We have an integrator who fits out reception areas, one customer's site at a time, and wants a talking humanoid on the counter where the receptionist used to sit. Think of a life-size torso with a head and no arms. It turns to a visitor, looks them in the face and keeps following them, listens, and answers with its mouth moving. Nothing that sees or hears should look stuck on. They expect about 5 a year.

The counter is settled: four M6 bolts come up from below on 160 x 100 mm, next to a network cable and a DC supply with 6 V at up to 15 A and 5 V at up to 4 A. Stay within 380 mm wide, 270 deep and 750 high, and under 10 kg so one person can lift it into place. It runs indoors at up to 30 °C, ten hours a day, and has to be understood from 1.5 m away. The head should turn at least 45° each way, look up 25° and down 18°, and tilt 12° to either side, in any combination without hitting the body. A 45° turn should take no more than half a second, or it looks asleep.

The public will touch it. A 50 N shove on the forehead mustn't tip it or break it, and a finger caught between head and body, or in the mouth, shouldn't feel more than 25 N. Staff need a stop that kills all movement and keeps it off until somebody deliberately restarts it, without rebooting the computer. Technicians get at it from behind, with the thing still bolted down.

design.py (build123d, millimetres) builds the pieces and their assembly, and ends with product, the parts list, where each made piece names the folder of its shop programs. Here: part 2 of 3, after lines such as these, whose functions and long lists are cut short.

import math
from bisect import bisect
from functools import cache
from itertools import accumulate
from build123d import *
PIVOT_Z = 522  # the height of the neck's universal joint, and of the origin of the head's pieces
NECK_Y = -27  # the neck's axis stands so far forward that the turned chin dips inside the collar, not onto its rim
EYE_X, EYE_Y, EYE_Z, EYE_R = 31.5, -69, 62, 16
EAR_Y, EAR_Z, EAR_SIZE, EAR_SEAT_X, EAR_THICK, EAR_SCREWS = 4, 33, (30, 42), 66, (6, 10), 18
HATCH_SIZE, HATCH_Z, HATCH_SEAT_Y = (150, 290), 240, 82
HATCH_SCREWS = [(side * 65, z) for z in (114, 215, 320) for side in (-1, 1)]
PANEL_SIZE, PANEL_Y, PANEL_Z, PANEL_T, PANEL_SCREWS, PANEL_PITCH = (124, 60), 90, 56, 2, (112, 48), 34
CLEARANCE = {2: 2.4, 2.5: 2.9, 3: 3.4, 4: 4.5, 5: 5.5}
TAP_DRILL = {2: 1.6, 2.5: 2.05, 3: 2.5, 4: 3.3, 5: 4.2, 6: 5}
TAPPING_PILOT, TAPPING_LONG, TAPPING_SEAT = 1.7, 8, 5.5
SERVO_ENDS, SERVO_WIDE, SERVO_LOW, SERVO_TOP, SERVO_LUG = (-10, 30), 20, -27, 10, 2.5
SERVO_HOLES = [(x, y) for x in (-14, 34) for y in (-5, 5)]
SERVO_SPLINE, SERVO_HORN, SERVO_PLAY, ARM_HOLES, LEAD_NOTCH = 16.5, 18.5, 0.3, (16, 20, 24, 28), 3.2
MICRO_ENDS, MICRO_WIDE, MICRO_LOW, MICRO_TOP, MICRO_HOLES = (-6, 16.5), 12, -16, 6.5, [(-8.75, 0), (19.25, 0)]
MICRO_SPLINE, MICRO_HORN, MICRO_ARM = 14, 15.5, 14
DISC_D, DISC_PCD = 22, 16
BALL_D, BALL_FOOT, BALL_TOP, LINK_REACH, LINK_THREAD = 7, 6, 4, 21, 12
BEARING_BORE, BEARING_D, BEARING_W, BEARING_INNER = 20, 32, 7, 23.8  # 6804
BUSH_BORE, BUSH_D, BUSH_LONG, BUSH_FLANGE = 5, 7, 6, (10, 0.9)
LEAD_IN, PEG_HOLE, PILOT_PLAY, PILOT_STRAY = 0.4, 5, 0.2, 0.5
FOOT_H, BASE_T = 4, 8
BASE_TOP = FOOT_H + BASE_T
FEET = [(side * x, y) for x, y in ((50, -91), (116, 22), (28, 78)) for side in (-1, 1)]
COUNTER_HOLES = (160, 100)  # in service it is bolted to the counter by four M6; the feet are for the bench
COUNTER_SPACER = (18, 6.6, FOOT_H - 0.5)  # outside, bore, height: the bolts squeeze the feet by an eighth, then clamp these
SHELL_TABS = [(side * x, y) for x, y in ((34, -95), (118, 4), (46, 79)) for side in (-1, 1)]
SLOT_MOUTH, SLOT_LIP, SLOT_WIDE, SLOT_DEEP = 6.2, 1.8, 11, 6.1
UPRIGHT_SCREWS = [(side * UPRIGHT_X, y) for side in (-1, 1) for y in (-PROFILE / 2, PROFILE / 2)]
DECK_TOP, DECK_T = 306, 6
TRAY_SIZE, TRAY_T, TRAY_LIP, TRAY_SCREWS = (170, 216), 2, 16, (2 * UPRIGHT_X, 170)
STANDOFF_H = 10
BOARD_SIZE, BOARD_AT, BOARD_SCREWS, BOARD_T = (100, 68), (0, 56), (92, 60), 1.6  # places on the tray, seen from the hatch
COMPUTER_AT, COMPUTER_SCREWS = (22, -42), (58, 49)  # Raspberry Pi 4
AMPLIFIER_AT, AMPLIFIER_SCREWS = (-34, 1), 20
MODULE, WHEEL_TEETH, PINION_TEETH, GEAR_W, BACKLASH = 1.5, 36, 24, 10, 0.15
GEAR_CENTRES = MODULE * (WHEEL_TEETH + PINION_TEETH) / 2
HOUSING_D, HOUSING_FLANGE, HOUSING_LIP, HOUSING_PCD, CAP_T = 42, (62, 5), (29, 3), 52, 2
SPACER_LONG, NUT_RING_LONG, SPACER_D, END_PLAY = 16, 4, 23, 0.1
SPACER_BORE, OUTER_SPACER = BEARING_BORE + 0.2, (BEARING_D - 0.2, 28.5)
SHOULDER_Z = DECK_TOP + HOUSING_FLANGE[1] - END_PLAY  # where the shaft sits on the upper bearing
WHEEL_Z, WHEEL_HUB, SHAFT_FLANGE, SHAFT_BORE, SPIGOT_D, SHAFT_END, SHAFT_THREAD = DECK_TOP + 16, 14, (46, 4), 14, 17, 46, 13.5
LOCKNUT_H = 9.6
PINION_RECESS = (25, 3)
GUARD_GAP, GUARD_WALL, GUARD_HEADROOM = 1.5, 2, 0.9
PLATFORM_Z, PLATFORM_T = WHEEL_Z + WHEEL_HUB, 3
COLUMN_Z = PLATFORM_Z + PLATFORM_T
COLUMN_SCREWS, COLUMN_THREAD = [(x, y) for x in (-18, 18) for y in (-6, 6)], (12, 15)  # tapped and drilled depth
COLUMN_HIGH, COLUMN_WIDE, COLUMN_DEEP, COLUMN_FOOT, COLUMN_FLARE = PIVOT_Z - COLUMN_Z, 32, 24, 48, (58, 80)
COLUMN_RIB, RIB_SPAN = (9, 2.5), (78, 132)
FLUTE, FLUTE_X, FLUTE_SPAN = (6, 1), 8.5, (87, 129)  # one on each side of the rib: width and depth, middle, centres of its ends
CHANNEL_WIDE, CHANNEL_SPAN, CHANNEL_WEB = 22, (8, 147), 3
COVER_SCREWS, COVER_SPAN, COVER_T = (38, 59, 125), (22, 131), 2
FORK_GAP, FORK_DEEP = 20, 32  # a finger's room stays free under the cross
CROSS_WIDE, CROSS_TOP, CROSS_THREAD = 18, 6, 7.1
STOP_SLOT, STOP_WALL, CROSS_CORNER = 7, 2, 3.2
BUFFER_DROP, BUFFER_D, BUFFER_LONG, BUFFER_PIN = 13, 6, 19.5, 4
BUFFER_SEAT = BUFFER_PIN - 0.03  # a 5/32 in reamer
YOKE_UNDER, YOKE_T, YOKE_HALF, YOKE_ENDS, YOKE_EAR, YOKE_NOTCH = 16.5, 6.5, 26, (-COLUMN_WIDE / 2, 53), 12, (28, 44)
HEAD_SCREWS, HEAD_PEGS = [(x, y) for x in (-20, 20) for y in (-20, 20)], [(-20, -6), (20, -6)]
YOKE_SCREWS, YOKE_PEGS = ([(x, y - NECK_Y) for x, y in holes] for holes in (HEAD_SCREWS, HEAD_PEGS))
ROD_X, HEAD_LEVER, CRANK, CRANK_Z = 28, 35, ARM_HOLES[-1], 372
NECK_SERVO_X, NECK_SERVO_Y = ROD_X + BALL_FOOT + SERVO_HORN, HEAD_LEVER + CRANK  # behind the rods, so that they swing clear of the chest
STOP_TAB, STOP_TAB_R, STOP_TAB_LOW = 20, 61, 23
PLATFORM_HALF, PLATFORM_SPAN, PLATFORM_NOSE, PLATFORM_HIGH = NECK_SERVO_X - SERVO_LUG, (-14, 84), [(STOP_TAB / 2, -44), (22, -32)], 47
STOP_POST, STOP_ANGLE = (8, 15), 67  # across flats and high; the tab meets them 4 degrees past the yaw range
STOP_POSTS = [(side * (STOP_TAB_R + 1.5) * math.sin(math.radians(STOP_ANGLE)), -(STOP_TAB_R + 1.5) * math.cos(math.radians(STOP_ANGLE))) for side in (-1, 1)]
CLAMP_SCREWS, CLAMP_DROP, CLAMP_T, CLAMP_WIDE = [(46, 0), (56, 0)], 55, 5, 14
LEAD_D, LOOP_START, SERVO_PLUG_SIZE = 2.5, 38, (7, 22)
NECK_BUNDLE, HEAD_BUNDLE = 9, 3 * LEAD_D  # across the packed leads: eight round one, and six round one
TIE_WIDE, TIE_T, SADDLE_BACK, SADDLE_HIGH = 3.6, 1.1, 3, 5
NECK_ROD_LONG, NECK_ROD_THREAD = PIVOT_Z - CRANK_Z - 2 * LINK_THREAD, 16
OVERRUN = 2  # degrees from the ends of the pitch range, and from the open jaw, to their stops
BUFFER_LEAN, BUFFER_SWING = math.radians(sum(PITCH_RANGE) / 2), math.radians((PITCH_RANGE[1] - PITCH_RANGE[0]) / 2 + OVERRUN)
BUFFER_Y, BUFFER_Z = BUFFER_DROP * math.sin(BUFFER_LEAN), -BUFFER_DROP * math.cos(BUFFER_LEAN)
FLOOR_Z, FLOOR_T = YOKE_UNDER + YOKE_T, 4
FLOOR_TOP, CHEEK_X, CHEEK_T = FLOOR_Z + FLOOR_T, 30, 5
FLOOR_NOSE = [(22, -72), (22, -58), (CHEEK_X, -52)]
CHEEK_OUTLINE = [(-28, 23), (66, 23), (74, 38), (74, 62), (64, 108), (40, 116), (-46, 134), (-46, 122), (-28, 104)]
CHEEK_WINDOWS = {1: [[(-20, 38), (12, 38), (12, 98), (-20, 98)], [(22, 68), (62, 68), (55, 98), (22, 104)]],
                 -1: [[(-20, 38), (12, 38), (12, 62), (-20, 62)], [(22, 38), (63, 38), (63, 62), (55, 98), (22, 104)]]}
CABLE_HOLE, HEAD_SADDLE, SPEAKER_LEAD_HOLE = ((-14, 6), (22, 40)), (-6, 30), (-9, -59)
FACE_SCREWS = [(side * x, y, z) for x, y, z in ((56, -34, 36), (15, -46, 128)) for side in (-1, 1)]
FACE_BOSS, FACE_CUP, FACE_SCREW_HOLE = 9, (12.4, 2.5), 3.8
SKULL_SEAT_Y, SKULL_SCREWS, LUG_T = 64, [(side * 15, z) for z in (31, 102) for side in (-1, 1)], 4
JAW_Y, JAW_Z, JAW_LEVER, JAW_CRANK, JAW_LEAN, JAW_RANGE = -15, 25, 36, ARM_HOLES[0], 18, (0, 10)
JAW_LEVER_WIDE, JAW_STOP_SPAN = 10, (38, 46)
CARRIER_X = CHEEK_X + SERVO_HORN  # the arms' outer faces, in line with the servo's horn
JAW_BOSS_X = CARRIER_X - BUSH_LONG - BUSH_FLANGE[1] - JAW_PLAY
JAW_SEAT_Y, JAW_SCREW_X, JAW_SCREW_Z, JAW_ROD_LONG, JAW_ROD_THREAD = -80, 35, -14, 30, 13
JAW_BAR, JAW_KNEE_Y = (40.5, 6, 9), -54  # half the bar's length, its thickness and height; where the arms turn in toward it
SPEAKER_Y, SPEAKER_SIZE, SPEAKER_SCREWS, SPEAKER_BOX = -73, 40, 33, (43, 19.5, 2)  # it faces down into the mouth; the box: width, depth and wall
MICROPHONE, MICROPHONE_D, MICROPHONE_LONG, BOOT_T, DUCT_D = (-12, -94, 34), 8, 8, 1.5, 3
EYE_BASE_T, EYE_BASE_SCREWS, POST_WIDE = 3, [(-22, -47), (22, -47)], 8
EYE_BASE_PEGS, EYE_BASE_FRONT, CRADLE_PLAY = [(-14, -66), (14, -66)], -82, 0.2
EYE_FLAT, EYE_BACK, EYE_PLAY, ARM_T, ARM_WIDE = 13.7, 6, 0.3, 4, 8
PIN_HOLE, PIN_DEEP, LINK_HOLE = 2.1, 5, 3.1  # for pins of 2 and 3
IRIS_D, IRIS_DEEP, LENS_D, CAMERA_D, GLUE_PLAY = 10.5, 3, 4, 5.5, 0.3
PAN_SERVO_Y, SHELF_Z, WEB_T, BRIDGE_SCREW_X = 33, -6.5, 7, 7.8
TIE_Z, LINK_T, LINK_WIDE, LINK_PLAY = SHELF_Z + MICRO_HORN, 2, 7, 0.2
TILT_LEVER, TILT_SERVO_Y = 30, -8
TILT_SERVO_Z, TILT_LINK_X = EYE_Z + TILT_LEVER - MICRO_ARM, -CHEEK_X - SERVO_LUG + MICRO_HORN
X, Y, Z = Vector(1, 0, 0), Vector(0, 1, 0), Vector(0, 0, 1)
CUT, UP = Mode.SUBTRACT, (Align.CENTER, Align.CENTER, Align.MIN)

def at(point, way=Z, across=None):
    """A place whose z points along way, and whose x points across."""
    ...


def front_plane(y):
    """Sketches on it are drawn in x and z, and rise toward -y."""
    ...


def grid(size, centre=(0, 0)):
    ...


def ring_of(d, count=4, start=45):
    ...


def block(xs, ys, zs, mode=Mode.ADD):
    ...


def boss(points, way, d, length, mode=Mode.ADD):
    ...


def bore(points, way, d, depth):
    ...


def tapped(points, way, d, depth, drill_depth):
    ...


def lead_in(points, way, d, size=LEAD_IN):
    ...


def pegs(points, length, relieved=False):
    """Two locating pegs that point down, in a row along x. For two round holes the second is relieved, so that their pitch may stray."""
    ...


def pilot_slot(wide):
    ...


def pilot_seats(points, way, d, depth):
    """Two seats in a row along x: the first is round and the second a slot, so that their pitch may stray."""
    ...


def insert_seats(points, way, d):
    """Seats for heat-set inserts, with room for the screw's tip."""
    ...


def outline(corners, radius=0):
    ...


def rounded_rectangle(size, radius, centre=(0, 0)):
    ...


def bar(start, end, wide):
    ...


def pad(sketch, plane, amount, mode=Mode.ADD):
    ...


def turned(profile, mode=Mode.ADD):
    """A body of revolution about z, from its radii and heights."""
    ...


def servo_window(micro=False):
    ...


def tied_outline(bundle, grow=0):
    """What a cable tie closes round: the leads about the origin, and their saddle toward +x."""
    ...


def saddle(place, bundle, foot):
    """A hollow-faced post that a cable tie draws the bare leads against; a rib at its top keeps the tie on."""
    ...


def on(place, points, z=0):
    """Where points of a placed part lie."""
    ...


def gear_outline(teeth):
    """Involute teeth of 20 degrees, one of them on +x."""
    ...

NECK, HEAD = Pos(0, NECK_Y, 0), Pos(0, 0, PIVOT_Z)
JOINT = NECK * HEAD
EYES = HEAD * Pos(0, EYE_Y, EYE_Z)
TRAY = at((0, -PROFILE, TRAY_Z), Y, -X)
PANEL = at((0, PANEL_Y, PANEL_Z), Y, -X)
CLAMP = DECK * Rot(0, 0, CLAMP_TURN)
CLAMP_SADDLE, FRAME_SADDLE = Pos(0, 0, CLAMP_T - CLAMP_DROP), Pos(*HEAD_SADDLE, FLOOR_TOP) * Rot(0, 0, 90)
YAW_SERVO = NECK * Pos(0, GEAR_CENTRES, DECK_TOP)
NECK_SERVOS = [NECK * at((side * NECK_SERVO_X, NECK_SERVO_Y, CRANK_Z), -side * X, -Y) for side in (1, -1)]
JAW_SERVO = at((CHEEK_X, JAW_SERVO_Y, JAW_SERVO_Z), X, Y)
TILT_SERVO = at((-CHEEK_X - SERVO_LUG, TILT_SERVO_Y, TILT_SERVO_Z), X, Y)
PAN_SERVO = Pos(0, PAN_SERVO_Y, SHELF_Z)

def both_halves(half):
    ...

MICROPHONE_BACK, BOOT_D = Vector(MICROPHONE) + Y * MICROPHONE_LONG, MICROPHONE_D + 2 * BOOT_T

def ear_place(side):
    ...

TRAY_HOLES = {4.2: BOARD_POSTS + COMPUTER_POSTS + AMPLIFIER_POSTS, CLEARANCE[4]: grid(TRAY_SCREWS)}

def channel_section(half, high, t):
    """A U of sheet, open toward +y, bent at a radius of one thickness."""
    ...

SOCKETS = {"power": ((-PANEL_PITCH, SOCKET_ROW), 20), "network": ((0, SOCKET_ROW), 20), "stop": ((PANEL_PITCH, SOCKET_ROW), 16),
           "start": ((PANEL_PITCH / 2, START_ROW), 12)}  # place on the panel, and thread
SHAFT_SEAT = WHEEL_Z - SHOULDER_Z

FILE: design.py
SHAFT_TOP = SHAFT_SEAT + WHEEL_HUB + PLATFORM_T + 3
SHAFT_RELIEF, SHAFT_UNDER = (18.4, 2.5), SHAFT_SEAT - SHAFT_FLANGE[1]


def shaft_profile():
    """The bearing side and the spigot side, each from its end; z = 0 is the shoulder on the upper bearing."""
    seat, spigot, flange = BEARING_BORE / 2, SPIGOT_D / 2 - 0.015, SHAFT_FLANGE[0] / 2
    return ([(seat - 0.8, -SHAFT_END), (seat, 0.8 - SHAFT_END), (seat, 0), (SPACER_D / 2, 0), (SPACER_D / 2, SHAFT_UNDER), (flange, SHAFT_UNDER), (flange, SHAFT_SEAT)],
            [(spigot - 0.5, SHAFT_TOP), (spigot, SHAFT_TOP - 0.5), (spigot, SHAFT_SEAT)])


def make_yaw_shaft():
    """The lower end is threaded M20 x 1 for the locknut."""
    lower, upper = shaft_profile()
    groove, relief = SHAFT_RELIEF[0] / 2, SHAFT_THREAD - SHAFT_END
    with BuildPart() as shaft:
        turned([(0, -SHAFT_END), *lower, *upper[::-1], (0, SHAFT_TOP)])
        turned([(r, z) for r, z in ((groove, relief), (BEARING_BORE, relief), (BEARING_BORE, relief - SHAFT_RELIEF[1]), (groove, relief - SHAFT_RELIEF[1]))], CUT)
        bore([(0, 0, -SHAFT_END)], Z, SHAFT_BORE, SHAFT_END + SHAFT_TOP)
        for end, way in ((-SHAFT_END, Z), (SHAFT_TOP, -Z)):
            lead_in([(0, 0, end)], way, SHAFT_BORE)
        bore(on(Pos(), COLUMN_SCREWS, SHAFT_UNDER), Z, CLEARANCE[4], SHAFT_FLANGE[1])
    return shaft.part


def make_spacer(length, outside=SPACER_D, inside=SPACER_BORE):
    with BuildPart() as spacer:
        boss([(0, 0, 0)], Z, outside, length)
        bore([(0, 0, 0)], Z, inside, length)
    return spacer.part


def make_bearing_spacer():
    return make_spacer(SPACER_LONG)


def make_outer_spacer():
    return make_spacer(SPACER_LONG, *OUTER_SPACER)


def make_nut_ring():
    return make_spacer(NUT_RING_LONG)


def make_yaw_wheel():
    with BuildPart() as wheel:
        pad(gear_outline(WHEEL_TEETH), Plane.XY, GEAR_W)
        boss([(0, 0, 0)], Z, SHAFT_FLANGE[0], WHEEL_HUB)
        bore([(0, 0, 0)], Z, SPIGOT_D, WHEEL_HUB)
        bore(on(Pos(), COLUMN_SCREWS), Z, CLEARANCE[4], WHEEL_HUB)
    return wheel.part


PINION_PILOT, PINION_BORE = (DISC_D + 0.1, SERVO_HORN - SERVO_SPLINE), 8


def make_yaw_pinion():
    with BuildPart() as pinion:
        pad(gear_outline(PINION_TEETH), Plane.XY, GEAR_W)
        bore([(0, 0, 0)], Z, *PINION_PILOT)
        bore([(0, 0, GEAR_W)], -Z, *PINION_RECESS)
        bore([(0, 0, 0)], Z, PINION_BORE, GEAR_W)
        bore(on(Pos(), ring_of(DISC_PCD)), Z, CLEARANCE[3], GEAR_W)
    return pinion.part


def make_gear_guard():
    """A hood over the pinion and the mesh, about the yaw servo's shaft. It stands on the servo's lugs, and its inserts take the servo's screws."""
    pinion, wheel = (MODULE * (teeth + 2) / 2 + GUARD_GAP for teeth in (PINION_TEETH, WHEEL_TEETH))
    ceiling, top = SERVO_SPLINE + GEAR_W + GUARD_HEADROOM, PLATFORM_Z - DECK_TOP - GUARD_HEADROOM
    case, floor, side, ahead = (SERVO_ENDS[0] - 0.5, SERVO_ENDS[1] + 0.5), SERVO_TOP + 0.5, SERVO_WIDE / 2, (0, -GEAR_CENTRES)
    with BuildPart() as guard:
        pad(bar((0, 0), ahead, 2 * (pinion + GUARD_WALL)), Plane.XY.offset(floor), top - floor)
        block((case[0] - 9, case[1] + 9), (-side, side + 4), (SERVO_LUG, floor + GUARD_WALL))
        pad(bar((0, 0), ahead, 2 * pinion), Plane.XY.offset(floor + GUARD_WALL), ceiling - floor - GUARD_WALL, CUT)
        pad(bar((0, 0), ahead, 14), Plane.XY.offset(floor), GUARD_WALL, CUT)
        block(case, (-GEAR_CENTRES, side + 0.1), (SERVO_LUG, floor), CUT)
        bore([(*ahead, 0)], Z, 2 * wheel, ceiling)
        bore([(*ahead, 0)], Z, SHAFT_FLANGE[0] + 2 * GUARD_GAP, top)
        block((-wheel, wheel), (-2 * GEAR_CENTRES, -pinion - GUARD_WALL - 1), (0, top), CUT)
        insert_seats(on(Pos(), SERVO_HOLES, SERVO_LUG), Z, 3)
    return guard.part


NOTCH_SPAN = [NECK_SERVO_Y - SERVO_ENDS[1] - SERVO_PLAY, NECK_SERVO_Y - SERVO_ENDS[0] + SERVO_PLAY]
NOTCH_LOW = CRANK_Z - PLATFORM_Z - SERVO_WIDE / 2 - SERVO_PLAY
PLATFORM_BORE = SPIGOT_D + 0.3
PLATFORM_THREADS = [(side * PLATFORM_HALF, NECK_SERVO_Y - y, CRANK_Z - PLATFORM_Z + z) for side in (-1, 1) for y, z in SERVO_HOLES]


def make_servo_platform():
    """A U with a notch for a neck servo in each cheek, and a nose over the wheel's teeth whose tab is bent down between the stop posts."""
    t, flat = PLATFORM_T, PLATFORM_HALF - 2 * PLATFORM_T
    with BuildPart() as platform:
        pad(channel_section(PLATFORM_HALF, PLATFORM_HIGH, t), front_plane(PLATFORM_SPAN[1]), PLATFORM_SPAN[1] - PLATFORM_SPAN[0])
        pad(outline(both_halves([(STOP_TAB / 2, t - STOP_TAB_R), *PLATFORM_NOSE, (flat - t, PLATFORM_SPAN[0])])), Plane.XY, t)
        with BuildSketch(Plane.YZ):
            with Locations((t - STOP_TAB_R, -t)):
                Circle(2 * t)
                Circle(t, mode=CUT)
                Rectangle(3 * t, 3 * t, align=(Align.MAX, Align.MIN), mode=Mode.INTERSECT)
        extrude(amount=STOP_TAB / 2, both=True)
        block((-STOP_TAB / 2, STOP_TAB / 2), (-STOP_TAB_R - t, -STOP_TAB_R), (-STOP_TAB_LOW, -t))
        block((-60, 60), NOTCH_SPAN, (NOTCH_LOW, PLATFORM_HIGH), CUT)
        bore([(0, 0, 0)], Z, PLATFORM_BORE, t)
        bore(on(Pos(), COLUMN_SCREWS), Z, CLEARANCE[4], t)
        for x, y, z in PLATFORM_THREADS:
            bore([(x, y, z)], -X if x > 0 else X, 3, t)
    return platform.part


# ---------------------------------------------------------------- column and universal joint
COLUMN_TOP = COLUMN_HIGH + COLUMN_DEEP / 2
CUTTER_ROOM = 5.5  # inside corners of the milled pieces
FORK_BORES = [((0, COLUMN_HIGH), BUSH_D), ((BUFFER_Y, COLUMN_HIGH + BUFFER_Z), BUFFER_SEAT)]


def column_sketch():
    """The column from the front: foot, flare, shank and fork."""
    side = [(COLUMN_FOOT / 2, 0), (COLUMN_FOOT / 2, COLUMN_FLARE[0]), (COLUMN_WIDE / 2, COLUMN_FLARE[1]), (COLUMN_WIDE / 2, COLUMN_TOP), (FORK_GAP / 2, COLUMN_TOP), (FORK_GAP / 2, COLUMN_HIGH - FORK_DEEP)]
    with BuildSketch() as sketch:
        add(outline(both_halves(side)))
        fillet([v for v in sketch.vertices() if v.Y in COLUMN_FLARE], 15)
        fillet([v for v in sketch.vertices() if v.Y == COLUMN_HIGH - FORK_DEEP], CUTTER_ROOM)
    return sketch.sketch


def rib_sketch():
    return rounded_rectangle((COLUMN_RIB[0], RIB_SPAN[1] - RIB_SPAN[0]), 2, (0, sum(RIB_SPAN) / 2))


def channel_sketch():
    return rounded_rectangle((CHANNEL_WIDE, CHANNEL_SPAN[1] - CHANNEL_SPAN[0]), CUTTER_ROOM, (0, sum(CHANNEL_SPAN) / 2))


def make_neck_column():
    half = COLUMN_DEEP / 2
    with BuildPart() as column:
        pad(column_sketch(), front_plane(half), COLUMN_DEEP)
        pad(bar((0, -half), (0, COLUMN_HIGH), COLUMN_DEEP), Plane.YZ.offset(-COLUMN_FOOT), 2 * COLUMN_FOOT, Mode.INTERSECT)
        pad(rib_sketch(), front_plane(-half), COLUMN_RIB[1])
        for side in (-1, 1):
            pad(bar(*[(side * FLUTE_X, z) for z in FLUTE_SPAN], FLUTE[0]), front_plane(-half), -FLUTE[1], CUT)
        pad(channel_sketch(), front_plane(half), COLUMN_DEEP - CHANNEL_WEB, CUT)
        bore([(0, 0, 0)], Z, SPIGOT_D, CHANNEL_SPAN[0] + CUTTER_ROOM)
        bore([(0, 0, z) for z in COVER_SCREWS], -Y, CLEARANCE[4], COLUMN_DEEP)
        tapped(on(Pos(), COLUMN_SCREWS), Z, 4, *COLUMN_THREAD)
        for (y, z), d in FORK_BORES:
            bore([(-COLUMN_WIDE / 2, y, z)], X, d, COLUMN_WIDE)
            for way in (X, -X):
                lead_in([Vector(0, y, z) - way * COLUMN_WIDE / 2], way, d)
    return column.part


def make_cable_cover():
    half, web = COLUMN_DEEP / 2, CHANNEL_WEB - COLUMN_DEEP / 2
    posts = [(0, web, z) for z in COVER_SCREWS]
    with BuildPart() as cover:
        pad(rounded_rectangle((COLUMN_WIDE - 2, COVER_SPAN[1] - COVER_SPAN[0]), 4, (0, sum(COVER_SPAN) / 2)), front_plane(half + 0.3), -COVER_T)
        boss(posts, Y, 8.5, half - web + 1)
        insert_seats(posts, Y, 4)
        bore(posts, Y, 4.3, 11)
    return cover.part


def stop_slot(wide=STOP_SLOT):
    """The arc that the buffer runs in; its ends meet the buffer and end the nod either way."""
    turn = BUFFER_SWING - (STOP_SLOT - BUFFER_D) / 2 / BUFFER_DROP
    with BuildSketch() as sketch:
        SlotArc(Edge.make_three_point_arc(*[(BUFFER_DROP * math.sin(a), -BUFFER_DROP * math.cos(a)) for a in (-turn, 0, turn)]), wide)
    return sketch.sketch


def cross_sketch():
    """The cross from the side: its hub, and the lobe round the stop slot."""
    with BuildSketch() as sketch:
        add(outline(both_halves([(CROSS_WIDE / 2, CROSS_TOP), (CROSS_WIDE / 2, -BUFFER_DROP)])))
        add(stop_slot(STOP_SLOT + 2 * STOP_WALL))
        fillet([v for v in sketch.vertices() if abs(abs(v.X) - CROSS_WIDE / 2) < 0.01 and -BUFFER_DROP < v.Y < 0], CROSS_CORNER)
        fillet([v for v in sketch.vertices() if v.Y > 0], 1)
    return sketch.sketch


def make_neck_cross():
    """It stands 1 clear of both forks; the heads of its four pivots bear on the bushes' flanges.
    The stop slot is closed all round, and the column's ears cover its sides, so that no finger gets at the buffer."""
    with BuildPart() as cross:
        pad(cross_sketch(), Plane.YZ.offset(-CROSS_WIDE / 2), CROSS_WIDE)
        pad(stop_slot(), Plane.YZ.offset(-CROSS_WIDE / 2), CROSS_WIDE, CUT)
        for way in (X, Y):
            bore([-way * CROSS_WIDE / 2], way, TAP_DRILL[4], CROSS_WIDE)
        for way in (X, Y, -X, -Y):
            bore([-way * CROSS_WIDE / 2], way, 4, CROSS_THREAD)
    return cross.part


YOKE_EAR_Y, YOKE_LUG_X, YOKE_LUG = (FORK_GAP / 2, COLUMN_WIDE / 2), (ROD_X - BALL_FOOT - 7, ROD_X - BALL_FOOT), 10
YOKE_CHAMFER = 3


def yoke_sketch():
    notch, start = YOKE_NOTCH
    side = [(YOKE_HALF, YOKE_ENDS[0]), (YOKE_HALF, YOKE_ENDS[1]), (notch / 2, YOKE_ENDS[1]), (notch / 2, start)]
    with BuildSketch() as sketch:
        add(outline(both_halves(side)))
        fillet([v for v in sketch.vertices() if v.Y in (YOKE_ENDS[0], start)], CUTTER_ROOM)
        fillet([v for v in sketch.vertices() if v.Y == YOKE_ENDS[1]], 3)
    return sketch.sketch


def make_head_yoke():
    """Its origin is the neck's pivot: two ears take the cross, two lugs the rods. Its plate meets the fork 4 degrees past the roll range."""
    low, e, c = -YOKE_EAR / 2, YOKE_EAR / 2, YOKE_CHAMFER
    with BuildPart() as yoke:
        pad(yoke_sketch(), Plane.XY.offset(YOKE_UNDER), YOKE_T)
        for side in (-1, 1):
            pad(outline(both_halves([(e - c, low), (e, low + c), (e, YOKE_UNDER)])), front_plane(side * YOKE_EAR_Y[0]), -side * (YOKE_EAR_Y[1] - YOKE_EAR_Y[0]))
            block([side * x for x in YOKE_LUG_X], (HEAD_LEVER - YOKE_LUG / 2, HEAD_LEVER + YOKE_LUG / 2), (-YOKE_LUG / 2, YOKE_UNDER))
        bore([(0, -YOKE_EAR_Y[1], 0)], Y, BUSH_D, 2 * YOKE_EAR_Y[1])
        for way in (Y, -Y):
            lead_in([-way * YOKE_EAR_Y[1]], way, BUSH_D)
        bore([(-ROD_X, HEAD_LEVER, 0)], X, 3, 2 * ROD_X)
        bore(on(Pos(), YOKE_PEGS, FLOOR_Z), -Z, PEG_HOLE, YOKE_T)
        lead_in(on(Pos(), YOKE_PEGS, FLOOR_Z), -Z, PEG_HOLE)
        bore(on(Pos(), YOKE_SCREWS, YOKE_UNDER), Z, 4, YOKE_T)
    return yoke.part


BUSH_OUTSIDE, BUSH_INSIDE, BUSH_MOUTH = BUSH_D + 0.03, BUSH_BORE + 0.07, 0.3  # the press closes the bore by 0.03


def bush_profile():
    """The outside from the small end; z = 0 is the flange's seat."""
    (flange, t), r = BUSH_FLANGE, BUSH_OUTSIDE / 2
    return [(r - 0.3, BUSH_LONG), (r, BUSH_LONG - 0.3), (r, 0), (flange / 2, 0), (flange / 2, -t)]


def make_bush():
    """Pressed into the forks from outside, bonded into nylon."""
    with BuildPart() as bush:
        turned([*bush_profile(), (BUSH_INSIDE / 2, -BUSH_FLANGE[1]), (BUSH_INSIDE / 2, BUSH_LONG)])
        lead_in([(0, 0, -BUSH_FLANGE[1])], Z, BUSH_INSIDE, BUSH_MOUTH)
    return bush.part


def make_rod(length):
    """Threaded M4 at both ends."""
    with BuildPart() as rod:
        boss([(0, 0, 0)], Z, 4, length)
        chamfer(rod.edges().filter_by(GeomType.CIRCLE), 0.5)
    return rod.part


def make_neck_rod():
    return make_rod(NECK_ROD_LONG)


def make_jaw_rod():
    return make_rod(JAW_ROD_LONG)

# ---------------------------------------------------------------- inside the head
SPEAKER_Z = FLOOR_Z - SPEAKER_BOX[1]
SPEAKER = at((0, SPEAKER_Y, SPEAKER_Z), -Z)
SPEAKER_HOLES = grid((SPEAKER_SCREWS, SPEAKER_SCREWS))


def make_head_frame():
    """Floor, two cheeks and their cross beams, with the seats of servos, jaw and shells, the speaker's closed box, the jaw's stop and the harness's saddle."""
    (wide, deep, wall), lean = SPEAKER_BOX, math.radians(JAW_RANGE[1] + OVERRUN)
    with BuildPart() as frame:
        pad(outline(both_halves([*FLOOR_NOSE, (CHEEK_X, SKULL_SEAT_Y)])), Plane.XY.offset(FLOOR_Z), FLOOR_T)
        for side in (-1, 1):
            inner = Plane.YZ.offset(side * (CHEEK_X - CHEEK_T))
            pad(outline(CHEEK_OUTLINE), inner, side * CHEEK_T)
            for window in CHEEK_WINDOWS[side]:
                pad(outline(window, 5), inner, side * CHEEK_T, CUT)
            boss([(side * (CHEEK_X - 3), JAW_Y, JAW_Z)], side * X, 13, JAW_BOSS_X - CHEEK_X + 3)
            insert_seats([(side * JAW_BOSS_X, JAW_Y, JAW_Z)], -side * X, 4)
        for x, y, z in FACE_SCREWS[:2]:
            side = math.copysign(1, x)
            pad(outline([(side * 25, FLOOR_Z), (side * 50, FLOOR_Z), (x + side * 5, z - 5), (x + side * 5, z + 5), (side * 25, z + 5)]), front_plane(y), -LUG_T - 2)
            pad(Pos(x, z) * pilot_slot(FACE_CUP[0]), front_plane(y + LUG_T + 2), LUG_T + 2 + FACE_CUP[1])
        pilot_seats([Vector(p) - Y * FACE_CUP[1] for p in FACE_SCREWS[:2]], Y, FACE_BOSS + PILOT_PLAY, FACE_CUP[1])
        stop = [(JAW_Y - JAW_LEVER_WIDE / 2 / math.cos(lean) - (level - JAW_Z) * math.tan(lean), level) for level in JAW_STOP_SPAN]
        pad(outline([*stop, (y, JAW_STOP_SPAN[1]), (y, z - 5), (y + LUG_T + 2, z - 5)]), Plane.YZ.offset(CARRIER_X + 1), -BUSH_LONG - 2)
        _, y, z = FACE_SCREWS[2]
        block((-CHEEK_X, CHEEK_X), (y, y + LUG_T + 2), (z - 6, z + 5))
        for z in {z for _, z in SKULL_SCREWS}:
            block((-CHEEK_X, CHEEK_X), (SKULL_SEAT_Y - 9, SKULL_SEAT_Y), (z - 5, z + 4.5))
        pad(rounded_rectangle((wide, wide), 2 * wall), Plane(SPEAKER), -deep - wall)
        pad(rounded_rectangle((wide - 2 * wall, wide - 2 * wall), wall), Plane(SPEAKER).offset(-TAPPING_SEAT), TAPPING_SEAT - deep, CUT)
        bore([SPEAKER.position], Z, SPEAKER_SIZE - 4, TAPPING_SEAT)
        bore(on(SPEAKER, SPEAKER_HOLES), Z, TAPPING_PILOT, TAPPING_SEAT)
        pad(outline([(x, y) for x, y in zip(CABLE_HOLE[0] + CABLE_HOLE[0][::-1], sorted(CABLE_HOLE[1] * 2))], 4), Plane.XY.offset(FLOOR_Z), FLOOR_T, CUT)
        saddle(FRAME_SADDLE, HEAD_BUNDLE, FLOOR_T)
        block([HEAD_SADDLE[0] + side * HEAD_BUNDLE / 2 for side in (-1, 1)], (HEAD_SADDLE[1] + HEAD_BUNDLE / 2 + 0.5, CABLE_HOLE[1][1] + 1), (FLOOR_Z, FLOOR_TOP))
        bore([(*SPEAKER_LEAD_HOLE, FLOOR_Z)], Z, LEAD_D + 0.3, FLOOR_T)
        pegs(on(Pos(), HEAD_PEGS, FLOOR_Z), 4, relieved=True)
        pilot_seats(on(Pos(), EYE_BASE_PEGS, FLOOR_TOP), -Z, PEG_HOLE, 2.6)
        bore(on(Pos(), HEAD_SCREWS, FLOOR_Z), Z, CLEARANCE[4], FLOOR_T)
        bore(FACE_SCREWS, Y, FACE_SCREW_HOLE, LUG_T + 2)
        insert_seats([(x, SKULL_SEAT_Y, z) for x, z in SKULL_SCREWS], -Y, 3)
        bore(on(Pos(), EYE_BASE_SCREWS, FLOOR_Z), Z, CLEARANCE[3], FLOOR_T)
        pad(servo_window(), Plane(JAW_SERVO), -CHEEK_T, CUT)
        pad(bar((0, 0), (SERVO_ENDS[0] - LEAD_NOTCH / 2, 0), LEAD_NOTCH), Plane(JAW_SERVO), -CHEEK_T, CUT)  # lets the servo's lead through
        bore(on(JAW_SERVO, SERVO_HOLES), -X, 4, CHEEK_T)
        boss(on(TILT_SERVO, MICRO_HOLES, SERVO_LUG), X, 4.6, TAPPING_SEAT)
        pad(servo_window(micro=True), Plane(TILT_SERVO).offset(SERVO_LUG), TAPPING_SEAT, CUT)
        bore(on(TILT_SERVO, MICRO_HOLES, SERVO_LUG), X, TAPPING_PILOT, TAPPING_SEAT)
    return frame.part


def make_jaw_carrier():
    """Two arms on the jaw's hinge, the bar that holds the jaw shell, bowed forward to pass the column, and the lever on the left arm."""
    hinge, inner, (half, thick, high) = (JAW_Y, JAW_Z), CARRIER_X - BUSH_LONG, JAW_BAR
    bow = [(half, JAW_SEAT_Y), (CARRIER_X, JAW_KNEE_Y - thick), (CARRIER_X, JAW_KNEE_Y), (inner, JAW_KNEE_Y), (inner, JAW_KNEE_Y - thick), (JAW_SCREW_X + 3.3, JAW_SEAT_Y + thick)]
    with BuildPart() as carrier:
        pad(outline(both_halves(bow)), Plane.XY.offset(JAW_SCREW_Z - high / 2), high)
        for side in (-1, 1):
            pad(bar(hinge, (JAW_KNEE_Y, JAW_SCREW_Z + 1), 12), Plane.YZ.offset(side * inner), side * BUSH_LONG)
            boss([(side * inner, *hinge)], side * X, 15, BUSH_LONG)
        pad(bar(hinge, (JAW_Y, JAW_Z + JAW_LEVER), JAW_LEVER_WIDE), Plane.YZ.offset(inner), BUSH_LONG)
        bore([(-CARRIER_X, *hinge)], X, BUSH_D + 0.1, 2 * CARRIER_X)
        bore([(side * JAW_SCREW_X, JAW_SEAT_Y, JAW_SCREW_Z) for side in (-1, 1)], Y, CLEARANCE[3], thick)
        insert_seats([(CARRIER_X, JAW_Y, JAW_Z + JAW_LEVER)], -X, 3)
    return carrier.part


def make_eye_base():
    top = FLOOR_TOP + EYE_BASE_T
    with BuildPart() as base:
        pad(outline(both_halves([(19, EYE_BASE_FRONT), (19, -61), (29, -53), (29, -41), (17, -41), (14, -53)]), 2), Plane.XY.offset(FLOOR_TOP), EYE_BASE_T)
        pad(bar(SPEAKER_LEAD_HOLE, (SPEAKER_LEAD_HOLE[0], 0), 2 * LEAD_D), Plane.XY.offset(FLOOR_TOP), EYE_BASE_T, CUT)  # lets the speaker's lead through
        pad(bar((EYE_Y, top + 4), (EYE_Y, EYE_Z), 10), Plane.YZ.offset(-POST_WIDE / 2), POST_WIDE)
        pad(outline([(EYE_Y - 12, top), (EYE_Y + 14, top), (EYE_Y + 5, top + 12), (EYE_Y - 5, top + 12)]), Plane.YZ.offset(-POST_WIDE / 2), POST_WIDE)
        for way in (X, -X):
            insert_seats([Vector(0, EYE_Y, EYE_Z) - way * POST_WIDE / 2], way, 2)
        pegs(on(Pos(), EYE_BASE_PEGS, FLOOR_TOP), 2.2)
        boss(on(Pos(), EYE_BASE_SCREWS, FLOOR_TOP), Z, 9, 7)
        insert_seats(on(Pos(), EYE_BASE_SCREWS, FLOOR_TOP), Z, 3)
    return base.part


ARM_Z, WEB_X = EYE_FLAT + EYE_PLAY, POST_WIDE / 2 + CRADLE_PLAY


def make_eye_cradle():
    """Its origin lies on the tilt axis, between the eyes. The pan servo slides into its shelf from behind, with its lead below it."""
    low, shelf = -ARM_Z - ARM_T, SHELF_Z - TAPPING_SEAT
    with BuildPart() as cradle:
        for side in (-1, 1):
            pad(outline([(-4, low), (4, low), (10, shelf), (PAN_SERVO_Y - 8, shelf), (PAN_SERVO_Y - 8, SHELF_Z), (5, 4), (4, ARM_Z), (-4, ARM_Z)]), Plane.YZ.offset(side * WEB_X), side * WEB_T)
            pad(bar((side * (WEB_X + 5), 0), (side * EYE_X, 0), ARM_WIDE - 0.4), Plane.XY.offset(low), ARM_T)
        pad(rounded_rectangle((36, MICRO_WIDE + 7), 3, (sum(MICRO_ENDS) / 2, PAN_SERVO_Y)), Plane.XY.offset(shelf), SHELF_Z - shelf)
        for shift in (0, MICRO_WIDE / 2):
            pad(Pos(0, shift) * servo_window(micro=True), Plane(PAN_SERVO), shelf - SHELF_Z, CUT)
        bore(on(PAN_SERVO, MICRO_HOLES), -Z, TAPPING_PILOT, SHELF_Z - shelf)
        bore([(-WEB_X - WEB_T, 0, 0)], X, LINK_HOLE, 2 * (WEB_X + WEB_T))
        for way in (X, -X):
            lead_in([-way * (WEB_X + WEB_T)], way, LINK_HOLE)
        bore([(side * EYE_X, 0, low) for side in (-1, 1)], Z, PIN_HOLE, ARM_T)
        insert_seats([(side * BRIDGE_SCREW_X, 0, ARM_Z) for side in (-1, 1)], -Z, 2)
    return cradle.part


def make_eye_bridge():
    """Carries the eyes' upper pins and the tilt lever."""
    with BuildPart() as bridge:
        pad(bar((-EYE_X, 0), (EYE_X, 0), ARM_WIDE), Plane.XY.offset(ARM_Z), ARM_T)
        pad(bar((0, ARM_Z + ARM_T), (0, TILT_LEVER), ARM_WIDE - 0.4), Plane.YZ.offset(TILT_LINK_X), -6)
        bore([(side * EYE_X, 0, ARM_Z) for side in (-1, 1)], Z, PIN_HOLE, ARM_T)
        bore([(side * BRIDGE_SCREW_X, 0, ARM_Z) for side in (-1, 1)], Z, CLEARANCE[2], ARM_T)
        insert_seats([(TILT_LINK_X, 0, TILT_LEVER)], -X, 2)
    return bridge.part


TIE_PINS = [(-EYE_X, 0), (EYE_X, 0), (0, PAN_SERVO_Y)]
TILT_PINS = [(0, 0), (TILT_SERVO_Y - EYE_Y, 0)]


def tie_bar_sketch():
    with BuildSketch() as sketch:
        add(outline(TIE_PINS))
        offset(amount=LINK_WIDE / 2)
        add(outline([(x * 0.75, 3.5 + y * 0.77) for x, y in TIE_PINS], 2), mode=CUT)
        add(rounded_rectangle((2 * EYE_X - LINK_WIDE, LINK_WIDE), 3, (0, -LINK_WIDE / 2 - 1)), mode=CUT)
    return sketch.sketch


def tilt_link_sketch():
    return bar(*TILT_PINS, LINK_WIDE)


def make_link(sketch, pins):
    with BuildPart() as link:
        pad(sketch, Plane.XY, LINK_T)
        bore(on(Pos(), pins), Z, LINK_HOLE, LINK_T)
    return link.part


def make_tie_bar():
    return make_link(tie_bar_sketch(), TIE_PINS)


def make_tilt_link():
    return make_link(tilt_link_sketch(), TILT_PINS)


# ---------------------------------------------------------------- bought parts
def hexagon(across_flats):
    with BuildSketch() as sketch:
        RegularPolygon(across_flats / 2, 6, major_radius=False)
    return sketch.sketch


def serration(d, teeth):
    return outline([(r * math.cos(a), r * math.sin(a)) for r, a in ((d / 2 - 0.3 * (k % 2), math.pi * k / teeth) for k in range(2 * teeth))])


def shank(d, length):
    return [(0, -length), (0.38 * d, -length), (d / 2, 0.12 * d - length), (d / 2, 0)]


def make_cap_screw(d, length):  # ISO 4762
    head, key = {2: (3.8, 1.5), 2.5: (4.5, 2), 3: (5.5, 2.5), 4: (7, 3), 5: (8.5, 4)}[d]
    with BuildPart() as screw:
        turned([*shank(d, length), (head / 2, 0), (head / 2, 0.9 * d), (0.45 * head, d), (0, d)])
        pad(hexagon(key), Plane.XY.offset(d), -0.55 * d, CUT)
    return screw.part


def make_button_screw(d, length):  # ISO 7380
    head, key, high = 1.9 * d, {3: 2, 4: 2.5, 5: 3}[d], 0.55 * d
    with BuildPart() as screw:
        turned([*shank(d, length), (head / 2, 0), (head / 2, 0.15 * high), (0.45 * head, 0.4 * high), (0.2 * head + 0.1, high), (0, high)])
        pad(hexagon(key), Plane.XY.offset(high), -0.6 * high, CUT)
    return screw.part


def make_set_screw(d, length):  # ISO 4026
    with BuildPart() as screw:
        turned([*shank(d, length), (0, 0)])
        pad(hexagon(d / 2), Plane.XY, -0.4 * length, CUT)
    return screw.part


def make_tray_screw():  # M4 x 8; z = 0 is the face of its captive washer
    with BuildPart() as screw:
        add(Pos(0, 0, 0.8) * make_button_screw(4, 8))
        boss([(0, 0, 0)], Z, 9, 0.8)
    return screw.part


def make_tapping_screw():  # 2.2 across
    with BuildPart() as screw:
        turned([(0, -TAPPING_LONG), (0.2, -TAPPING_LONG), (1.1, 1.75 - TAPPING_LONG), (1.1, 0), (2.1, 0), (2.1, 1), (1.4, 1.8), (0, 1.8)])
        block((-1.1, 1.1), (-0.25, 0.25), (0.9, 1.8), CUT)
        block((-0.25, 0.25), (-1.1, 1.1), (0.9, 1.8), CUT)
    return screw.part


def make_shoulder_screw(d, length, thread, thread_long, head, high, key):
    """z = 0 is the face of the shoulder, which bears on the work."""
    with BuildPart() as screw:
        turned([*shank(thread, thread_long), (d / 2 - 0.01, 0), (d / 2 - 0.01, length), (head / 2, length), (head / 2, length + high), (0, length + high)])
        pad(hexagon(key), Plane.XY.offset(length + high), -0.6 * high, CUT)
    return screw.part


def make_tube(outside, inside, start, length):
    """Inserts, washers, standoffs and bearing rings."""
    with BuildPart() as tube:
        boss([(0, 0, start)], Z, outside, length)
        bore([(0, 0, start)], Z, inside, length)
    return tube.part


def make_nut(d, across_flats, high):
    with BuildPart() as nut:
        pad(hexagon(across_flats), Plane.XY, high)
        bore([(0, 0, 0)], Z, d, high)
    return nut.part


def make_locknut():  # GUK 20 x 1; z = 0 bears on the work
    with BuildPart() as nut:
        turned([(10, 0), (14, 0), (16, -1), (16, -6.6), (14, -6.6), (14, -LOCKNUT_H), (10, -LOCKNUT_H)])
        with PolarLocations(16, 4):
            Box(4, 4, 2 * LOCKNUT_H, mode=CUT)
    return nut.part


def make_slot_nut():
    """z = 0 bears behind the slot's lips; a sprung ball presses on the slot's floor and keeps it where it is put."""
    with BuildPart() as nut:
        pad(outline(both_halves([(2.9, 1.2), (2.9, 0), (5.1, 0), (5.1, -1.3), (3.2, -3.3)])), front_plane(8), 16)
        bore([(0, 0, 1.2)], -Z, 4, 5)
        with Locations((0, 5, SLOT_LIP - SLOT_DEEP + 1.5)):
            Sphere(1.5)
    return nut.part


def make_dowel(d, length):  # ISO 2338, and hardened ISO 8734
    with BuildPart() as pin:
        boss([(0, 0, 0)], Z, d, length)
        chamfer(pin.edges().filter_by(GeomType.CIRCLE), d / 10)
    return pin.part


def make_foot():
    with BuildPart() as foot:
        turned([(0, -FOOT_H), (8.4, -FOOT_H), (10, 0), (0, 0)])
    return foot.part


def make_stop_post():  # hexagon spacer with an M4 stud
    with BuildPart() as post:
        pad(hexagon(STOP_POST[0]), Plane.XY, STOP_POST[1])
        turned([*shank(4, 6), (0, 0)])
        bore([(0, 0, STOP_POST[1])], -Z, TAP_DRILL[4], 8)
    return post.part


def make_cable_tie(bundle):
    """Drawn tight round the leads and their saddle."""
    side = bundle / 2 + TIE_T
    with BuildPart() as tie:
        pad(tied_outline(bundle, TIE_T), Plane.XY, TIE_WIDE)
        pad(tied_outline(bundle), Plane.XY, TIE_WIDE, CUT)
        block((-1, 3.5), (-side - 3, 0.5 - side), (0, TIE_WIDE))
    return tie.part


def make_inline_plug(d, long):
    """A keyed plug and socket, mated."""
    with BuildPart() as plug:
        add(make_tube(d, LEAD_D, -long / 2, long))
        chamfer(plug.edges().filter_by(GeomType.CIRCLE).group_by(SortBy.RADIUS)[-1], 0.8)
        add(make_tube(d + 1, d - 0.6, -0.2, 0.4), mode=CUT)
    return plug.part


def make_servo_case(micro=False):
    ends, wide, low, top = (MICRO_ENDS, MICRO_WIDE, MICRO_LOW, MICRO_TOP) if micro else (SERVO_ENDS, SERVO_WIDE, SERVO_LOW, SERVO_TOP)
    holes, hole, lug, turret, shaft = (MICRO_HOLES, 2.3, 4.75, (11.5, 4), 5) if micro else (SERVO_HOLES, 4.2, 7, (13, 2), 6.1)
    long, middle = ends[1] - ends[0], (sum(ends) / 2, 0)
    with BuildPart() as case:
        pad(rounded_rectangle((long, wide), 1, middle), Plane.XY.offset(low), top - low)
        pad(rounded_rectangle((long + 2 * lug, wide - 1), 1, middle), Plane.XY, SERVO_LUG)
        boss([(0, 0, top)], Z, *turret)
        bore([(0, 0, 4)], Z, shaft, top)
        bore(on(Pos(), holes), Z, hole, SERVO_LUG)
    return case.part


def make_servo_output(micro=False):
    d, teeth, top, screw = (4.9, 20, MICRO_SPLINE, 2) if micro else (6, 25, SERVO_SPLINE, 3)
    with BuildPart() as output:
        boss([(0, 0, 4.1)], Z, d, top - 8.1)
        pad(serration(d - 0.1, teeth), Plane.XY.offset(top), -4)
        bore([(0, 0, top)], -Z, screw, 6)
    return output.part


def make_servo_arm():  # 25 teeth, four M3
    with BuildPart() as arm:
        boss([(0, 0, SERVO_HORN)], -Z, 12, 5.5)
        pad(bar((0, 0), (CRANK, 0), 8), Plane.XY.offset(SERVO_HORN), -4)
        pad(serration(5.9, 25), Plane.XY.offset(SERVO_SPLINE), -4, CUT)
        bore([(0, 0, SERVO_HORN)], -Z, 3.2, 3)
        bore([(r, 0, SERVO_HORN) for r in ARM_HOLES], -Z, 3, 4)
    return arm.part


def make_servo_disc():  # 25 teeth, four M3
    with BuildPart() as disc:
        boss([(0, 0, SERVO_HORN)], -Z, 9, 5.5)
        boss([(0, 0, SERVO_HORN)], -Z, DISC_D, 3)
        pad(serration(5.9, 25), Plane.XY.offset(SERVO_SPLINE), -4, CUT)
        bore([(0, 0, SERVO_HORN)], -Z, 3.2, 3)
        bore(on(Pos(), ring_of(DISC_PCD), SERVO_HORN), -Z, 3, 3)
    return disc.part


def make_micro_arm():  # 20 teeth, M2 at 14
    with BuildPart() as arm:
        boss([(0, 0, MICRO_HORN)], -Z, 7.5, 4.5)
        pad(bar((0, 0), (MICRO_ARM, 0), 5.5), Plane.XY.offset(MICRO_HORN), -3)
        pad(serration(4.8, 20), Plane.XY.offset(MICRO_SPLINE), -4, CUT)
        bore([(0, 0, MICRO_HORN)], -Z, 2.2, 2)
        bore([(MICRO_ARM, 0, MICRO_HORN)], -Z, 2, 3)
    return arm.part


def make_link_ball():
    with BuildPart() as ball:
        Sphere(BALL_D / 2)
        turned([(0, -BALL_FOOT), (3, -BALL_FOOT), (3, 1 - BALL_FOOT), (2.1, 2.2 - BALL_FOOT), (2.1, BALL_TOP), (0, BALL_TOP)])
        bore([(0, 0, -BALL_FOOT)], Z, 3.1, BALL_FOOT + BALL_TOP)
    return ball.part


def make_link_socket():
    """The ball's centre is the origin; the rod lies along +x."""
    with BuildPart() as socket:
        Cylinder(5.5, 3.2)
        block((0, 10), (-2.8, 2.8), (-1.6, 1.6))
        boss([(9, 0, 0)], X, 7, LINK_REACH - 9)
        Sphere(BALL_D / 2 + 0.03, mode=CUT)
        bore([(LINK_REACH, 0, 0)], -X, 4, 11)
    return socket.part


def make_camera():
    """Its lens looks along +z, from the eyeball's centre."""
    with BuildPart() as camera:
        boss([(0, 0, -EYE_BACK)], Z, CAMERA_D, EYE_BACK + EYE_R - IRIS_DEEP)
        boss([(0, 0, 0)], Z, LENS_D, EYE_R - 0.3)
    return camera.part


def make_microphone():
    with BuildPart() as microphone:
        boss([(0, 0, 0)], -Z, MICROPHONE_D, MICROPHONE_LONG)
        bore([(0, 0, 0)], -Z, 2, 0.5)
    return microphone.part


def make_microphone_boot():
    with BuildPart() as boot:
        boss([(0, 0, BOOT_T)], -Z, BOOT_D, MICROPHONE_LONG + BOOT_T)
        bore([(0, 0, 0)], -Z, MICROPHONE_D, MICROPHONE_LONG)
        bore([(0, 0, 0)], Z, 5, BOOT_T)
    return boot.part


def make_speaker():
    with BuildPart() as speaker:
        pad(rounded_rectangle((SPEAKER_SIZE, SPEAKER_SIZE), 3.5), Plane.XY, SERVO_LUG)
        turned([(0, -17), (11, -17), (11, -9), (17.5, -2), (17.5, 0), (0, 0)])
        turned([(0, -3), (5, -4), (16, 1.5), (17, 3), (0, 3)], CUT)
        bore(on(Pos(), SPEAKER_HOLES), Z, 2.4, SERVO_LUG)
    return speaker.part


def make_computer():
    """About the middle of its four holes; network and USB sockets face -x, the power socket +y."""
    with BuildPart() as computer:
        pad(rounded_rectangle((85, 56), 3, (-10, 0)), Plane.XY, BOARD_T)
        bore(on(Pos(), grid(COMPUTER_SCREWS)), Z, 2.7, BOARD_T)
        for xs, ys, high in (((-55, -34), (-26, -10), 13.5), ((-55, -38), (-6, 8), 16), ((-55, -38), (12, 26), 16), ((-25, 25), (-27, -22), 8.5),
                             ((17, 26), (22, 29), 3.2), ((-25, -18), (16, 30), 6), ((-4, 11), (-11, 4), 3)):
            block(xs, ys, (BOARD_T, BOARD_T + high))
        for x in range(-4, 11, 2):
            block((x, x + 1), (-11, 4), (BOARD_T, BOARD_T + 10))
    return computer.part


def make_amplifier():
    with BuildPart() as amplifier:
        pad(rounded_rectangle((26, 20), 2), Plane.XY, BOARD_T)
        bore([(side * AMPLIFIER_SCREWS / 2, 0, 0) for side in (-1, 1)], Z, 2.7, BOARD_T)
        for ys, high in (((4, 10), 7), ((-2, 2), 1.2), ((-10, -4), 7)):
            block((-5, 5), ys, (BOARD_T, BOARD_T + high))
    return amplifier.part


def make_power_inlet():
    with BuildPart() as inlet:
        turned([(0, -22), (8, -22), (8, -12), (10, -12), (10, 0), (13, 0), (13, 2.5), (10.5, 2.5), (10.5, 9), (8, 9), (8, -3), (0, -3)])
        boss(on(Pos(), ring_of(8), -3), Z, 2.5, 9)
    return inlet.part


def make_network_socket():
    with BuildPart() as socket:
        turned([(0, -26), (9.4, -26), (9.4, -12), (10, -12), (10, 0), (13, 0), (13, 3), (0, 3)])
        block((-6, 6), (-3.5, 3.5), (-10, 3), CUT)
        block((-2, 2), (-6, -3.5), (-10, 3), CUT)
    return socket.part


def make_stop_button():
    with BuildPart() as button:
        turned([(0, -28), (7, -28), (7, -12), (8, -12), (8, 0), (10, 0), (10, 7), (6, 7), (6, 11), (13, 11), (13, 16), (9, 19), (0, 20)])
    return button.part


def make_start_button():
    with BuildPart() as button:
        turned([(0, -20), (5, -20), (5, -10), (6, -10), (6, 0), (7, 0), (7, 1.5), (4, 1.5), (4, 3.5), (0, 3.5)])
    return button.part


# ---------------------------------------------------------------- where the small parts go; the robot's left is +x
SIDES = {"left": 1, "right": -1}
SETS = {}


def fit(role, piece, body, places):
    SETS[role] = (piece, body, list(places))


def facing(points, way, frame=Location()):
    return [frame * at(p, way) for p in points]


def over(frame, points, z):
    return [frame * Pos(x, y, z) for x, y in points]


def fit_inserts(role, d, body, places):
    fit(f"{role} inserts", f"Insert M{d}", body, places)


def fit_servo(role, size, case_body, body, place, turn, horn):
    """A servo, its horn and the horn's screw; gives the frame of the horn."""
    frame, micro = place * Rot(0, 0, turn), size == "Eye"
    fit(f"{role} case", f"{size} servo case", case_body, [place])
    fit(f"{role} output", f"{size} servo output", body, [frame])
    fit(f"{role} horn", horn, body, [frame])
    fit(f"{role} horn screw", "Cap screw M2x6" if micro else "Button screw M3x6", body, [frame * Pos(0, 0, MICRO_HORN if micro else SERVO_HORN)])
    return frame


def fit_rod(role, ends, bodies, way, length):
    """Two ball links and their locknuts; gives the rod's place."""
    for end, other, body, name in zip(ends, ends[::-1], bodies, ("crank", "lever")):
        socket = at(end, way, other - end)
        fit(f"{role} {name} ball", "Link ball", body, [socket if role == "jaw" or name == "lever" else socket * Rot(180, 0, 0)])
        fit(f"{role} {name} ball screw", "Cap screw M3x14" if name == "crank" else "Cap screw M3x16", body, [SETS[f"{role} {name} ball"][2][0] * Pos(0, 0, BALL_TOP)])
        fit(f"{role} {name} socket", "Link socket", f"{role} rod", [socket])
        fit(f"{role} {name} nut", "Thin nut M4", f"{role} rod", [socket * at((LINK_REACH, 0, 0), X)])
    along = (ends[1] - ends[0]).normalized()
    return at((ends[0] + ends[1] - along * length) / 2, along, way)


# frame and shell
fit("feet", "Foot", "frame", over(Location(), FEET, FOOT_H))
fit("counter spacers", "Counter spacer", "frame", over(Location(), grid(COUNTER_HOLES), FOOT_H - COUNTER_SPACER[2]))
fit("upright base screws", "Button screw M5x16", "frame", facing(on(Pos(), UPRIGHT_SCREWS, FOOT_H), -Z))
fit("upright deck screws", "Button screw M5x16", "frame", over(Location(), UPRIGHT_SCREWS, DECK_TOP))
TRAY_FRONT = TRAY * Rot(0, 180, 0)
fit("upper slot nuts", "Slot nut M4", "frame", over(TRAY_FRONT, grid(TRAY_SCREWS)[2:], -SLOT_LIP))
fit("lower slot nuts", "Slot nut M4", "frame", over(TRAY_FRONT, grid(TRAY_SCREWS)[:2], -SLOT_LIP))
fit("tray screws", "Tray screw M4x8", "frame", over(TRAY_FRONT, grid(TRAY_SCREWS), TRAY_T))
BOARD_LEVEL = STANDOFF_H - TRAY_T
fit("standoffs", "Standoff M2.5", "frame", over(TRAY, TRAY_HOLES[4.2], -TRAY_T))
fit("board screws", "Cap screw M2.5x6", "frame", over(TRAY, TRAY_HOLES[4.2], BOARD_LEVEL + BOARD_T))
BOARD, COMPUTER, AMPLIFIER = over(TRAY, (BOARD_AT, COMPUTER_AT, AMPLIFIER_AT), BOARD_LEVEL)
fit_inserts("shell", 4, "frame", facing(on(Pos(), SHELL_TABS, BASE_TOP), -Z))
fit("shell screws", "Button screw M4x16", "frame", facing(on(Pos(), SHELL_TABS, FOOT_H), -Z))
fit_inserts("hatch", 3, "frame", facing([(x, HATCH_SEAT_Y, z) for x, z in HATCH_SCREWS], Y))
fit("hatch screws", "Button screw M3x8", "frame", facing([(x, HATCH_SEAT_Y + 3, z) for x, z in HATCH_SCREWS], Y))
fit_inserts("panel", 3, "frame", over(PANEL, grid(PANEL_SCREWS), 0))
fit("panel screws", "Button screw M3x8", "frame", over(PANEL, grid(PANEL_SCREWS), PANEL_T))
SOCKET = {name: PANEL * Pos(*place, PANEL_T) for name, (place, _) in SOCKETS.items()}
fit("socket nuts", "Panel nut M20", "frame", [SOCKET[name] * Pos(0, 0, -PANEL_T - 3) for name in ("power", "network")])
for name in ("stop", "start"):
    fit(f"{name} nut", f"Panel nut M{SOCKETS[name][1]}", "frame", [SOCKET[name] * Pos(0, 0, -PANEL_T - 3)])

# yaw
UPPER_BEARING, LOWER_BEARING = SHOULDER_Z - BEARING_W, SHOULDER_Z - 2 * BEARING_W - SPACER_LONG
for name, level in (("lower", LOWER_BEARING), ("upper", UPPER_BEARING)):
    fit(f"{name} outer ring", "Bearing outer ring", "frame", [NECK * Pos(0, 0, level)])
    fit(f"{name} inner ring", "Bearing inner ring", "turret", [NECK * Pos(0, 0, level)])
fit("housing screws", "Button screw M4x12", "frame", over(NECK, ring_of(HOUSING_PCD), DECK_TOP + HOUSING_FLANGE[1] + CAP_T))
fit("stop posts", "Stop post", "frame", over(NECK, STOP_POSTS, DECK_TOP))
fit("clamp washers", "Wave washer M4", "frame", facing(on(CLAMP, CLAMP_SCREWS, -CLAMP_T), -Z))
fit("clamp screws", "Cap screw M4x10", "frame", facing(on(CLAMP, CLAMP_SCREWS, -CLAMP_T - 0.5), -Z))
PINION = fit_servo("yaw servo", "Neck", "frame", "yaw pinion", YAW_SERVO, 180 / PINION_TEETH, "Servo disc") * Pos(0, 0, SERVO_SPLINE)
fit_inserts("guard", 3, "frame", facing(on(YAW_SERVO, SERVO_HOLES, SERVO_LUG), -Z))
fit("yaw servo screws", "Cap screw M3x14", "frame", facing(on(YAW_SERVO, SERVO_HOLES, -DECK_T), -Z))
fit("pinion screws", "Button screw M3x8", "yaw pinion", over(PINION, ring_of(DISC_PCD), GEAR_W - PINION_RECESS[1]))
fit("column screws", "Cap screw M4x30", "turret", facing(on(NECK, COLUMN_SCREWS, WHEEL_Z - SHAFT_FLANGE[1]), -Z))

# column, universal joint and rods
COLUMN = NECK * Pos(0, 0, COLUMN_Z)
COVER_SEATS = [(0, -COLUMN_DEEP / 2 - COLUMN_RIB[1] * (z > RIB_SPAN[0]), z) for z in COVER_SCREWS]
fit_inserts("cover", 4, "turret", facing([(0, CHANNEL_WEB - COLUMN_DEEP / 2, z) for z in COVER_SCREWS], -Y, COLUMN))
fit("cover washers", "Washer M4", "turret", facing(COVER_SEATS, -Y, COLUMN))
fit("cover screws", "Cap screw M4x12", "turret", facing([Vector(p) - Y * 0.8 for p in COVER_SEATS], -Y, COLUMN))
PIVOTS = {"left pitch": X, "right pitch": -X, "front roll": -Y, "rear roll": Y}
for name, way in PIVOTS.items():
    fit(f"{name} bush", "Bush", "turret" if way.X else "head", facing([way * COLUMN_WIDE / 2], -way, JOINT))
    fit(f"{name} pivot", "Shoulder screw 5x8", "cross", facing([way * CROSS_WIDE / 2], way, JOINT))
BUFFER = JOINT * at((0, BUFFER_Y, BUFFER_Z), X)
ROD_ENDS, ROD_PLACES = {}, {}

for (name, side), place in zip(SIDES.items(), NECK_SERVOS):
    fit_servo(f"{name} servo", "Neck", "turret", f"{name} crank", place, 0, "Servo arm")
    fit(f"{name} servo screws", "Button screw M3x6", "turret", facing(on(place, SERVO_HOLES), side * X))
    ROD_ENDS[name] = [Vector(side * ROD_X, NECK_Y + HEAD_LEVER, z) for z in (CRANK_Z, PIVOT_Z)]
    ROD_PLACES[name] = fit_rod(name, ROD_ENDS[name], (f"{name} crank", "head"), side * X, NECK_ROD_LONG)

# head and jaw
fit("head washers", "Wave washer M4", "head", over(HEAD, HEAD_SCREWS, FLOOR_TOP))
fit("head screws", "Cap screw M4x10", "head", over(HEAD, HEAD_SCREWS, FLOOR_TOP + 0.5))
fit_inserts("face", 3, "head", facing(FACE_SCREWS, Y, HEAD))
fit("face screws", "Cap screw M3x12", "head", facing([Vector(p) + Y * (LUG_T + 2) for p in FACE_SCREWS], Y, HEAD))
fit_inserts("skull", 3, "head", facing([(x, SKULL_SEAT_Y, z) for x, z in SKULL_SCREWS], Y, HEAD))
fit("skull screws", "Button screw M3x8", "head", facing([(x, SKULL_SEAT_Y + 3, z) for x, z in SKULL_SCREWS], Y, HEAD))
fit("speaker screws", "Tapping screw 2.2x8", "head", over(HEAD * SPEAKER, SPEAKER_HOLES, SERVO_LUG))
for name, side in SIDES.items():
    ear, seats = HEAD * ear_place(side) * Rot(180, 0, 0), [(0, -EAR_SCREWS / 2), (0, EAR_SCREWS / 2)]
    fit_inserts(f"{name} ear", 3, "head", over(ear, seats, 0))
    fit(f"{name} ear screws", "Button screw M3x8", "head", over(ear, seats, 3))
    fit_inserts(f"{name} hinge", 4, "head", facing([(side * JAW_BOSS_X, JAW_Y, JAW_Z)], side * X, HEAD))
    fit(f"{name} hinge pivot", "Shoulder screw 5x8", "head", SETS[f"{name} hinge inserts"][2])
    fit(f"{name} hinge bush", "Bush", "jaw", facing([(side * (CARRIER_X - BUSH_LONG), JAW_Y, JAW_Z)], side * X, HEAD))
fit_inserts("jaw", 3, "jaw", facing([(side * JAW_SCREW_X, JAW_SEAT_Y, JAW_SCREW_Z) for side in (-1, 1)], Y, HEAD))
fit("jaw screws", "Cap screw M3x12", "jaw", [place * Pos(0, 0, JAW_BAR[1]) for place in SETS["jaw inserts"][2]])
fit_inserts("jaw lever", 3, "jaw", facing([(CARRIER_X, JAW_Y, JAW_Z + JAW_LEVER)], X, HEAD))
fit_inserts("jaw servo", 3, "head", over(HEAD * JAW_SERVO, SERVO_HOLES, 0))
fit("jaw servo screws", "Button screw M3x8", "head", over(HEAD * JAW_SERVO, SERVO_HOLES, SERVO_LUG))
JAW_HORN = fit_servo("jaw servo", "Jaw", "head", "jaw crank", HEAD * JAW_SERVO, 90 - JAW_LEAN, "Servo arm")
ROD_ENDS["jaw"] = [(place * Pos(x, 0, z + BALL_FOOT)).position for place, x, z in ((JAW_HORN, JAW_CRANK, SERVO_HORN), (SETS["jaw lever inserts"][2][0], 0, 0))]
ROD_PLACES["jaw"] = fit_rod("jaw", ROD_ENDS["jaw"], ("jaw crank", "jaw"), X, JAW_ROD_LONG)

# eyes
EYE = {name: EYES * Pos(side * EYE_X, 0, 0) for name, side in SIDES.items()}
fit_inserts("eye base", 3, "head", facing(on(Pos(), EYE_BASE_SCREWS, FLOOR_TOP), -Z, HEAD))
fit("eye base screws", "Cap screw M3x10", "head", facing(on(Pos(), EYE_BASE_SCREWS, FLOOR_Z), -Z, HEAD))
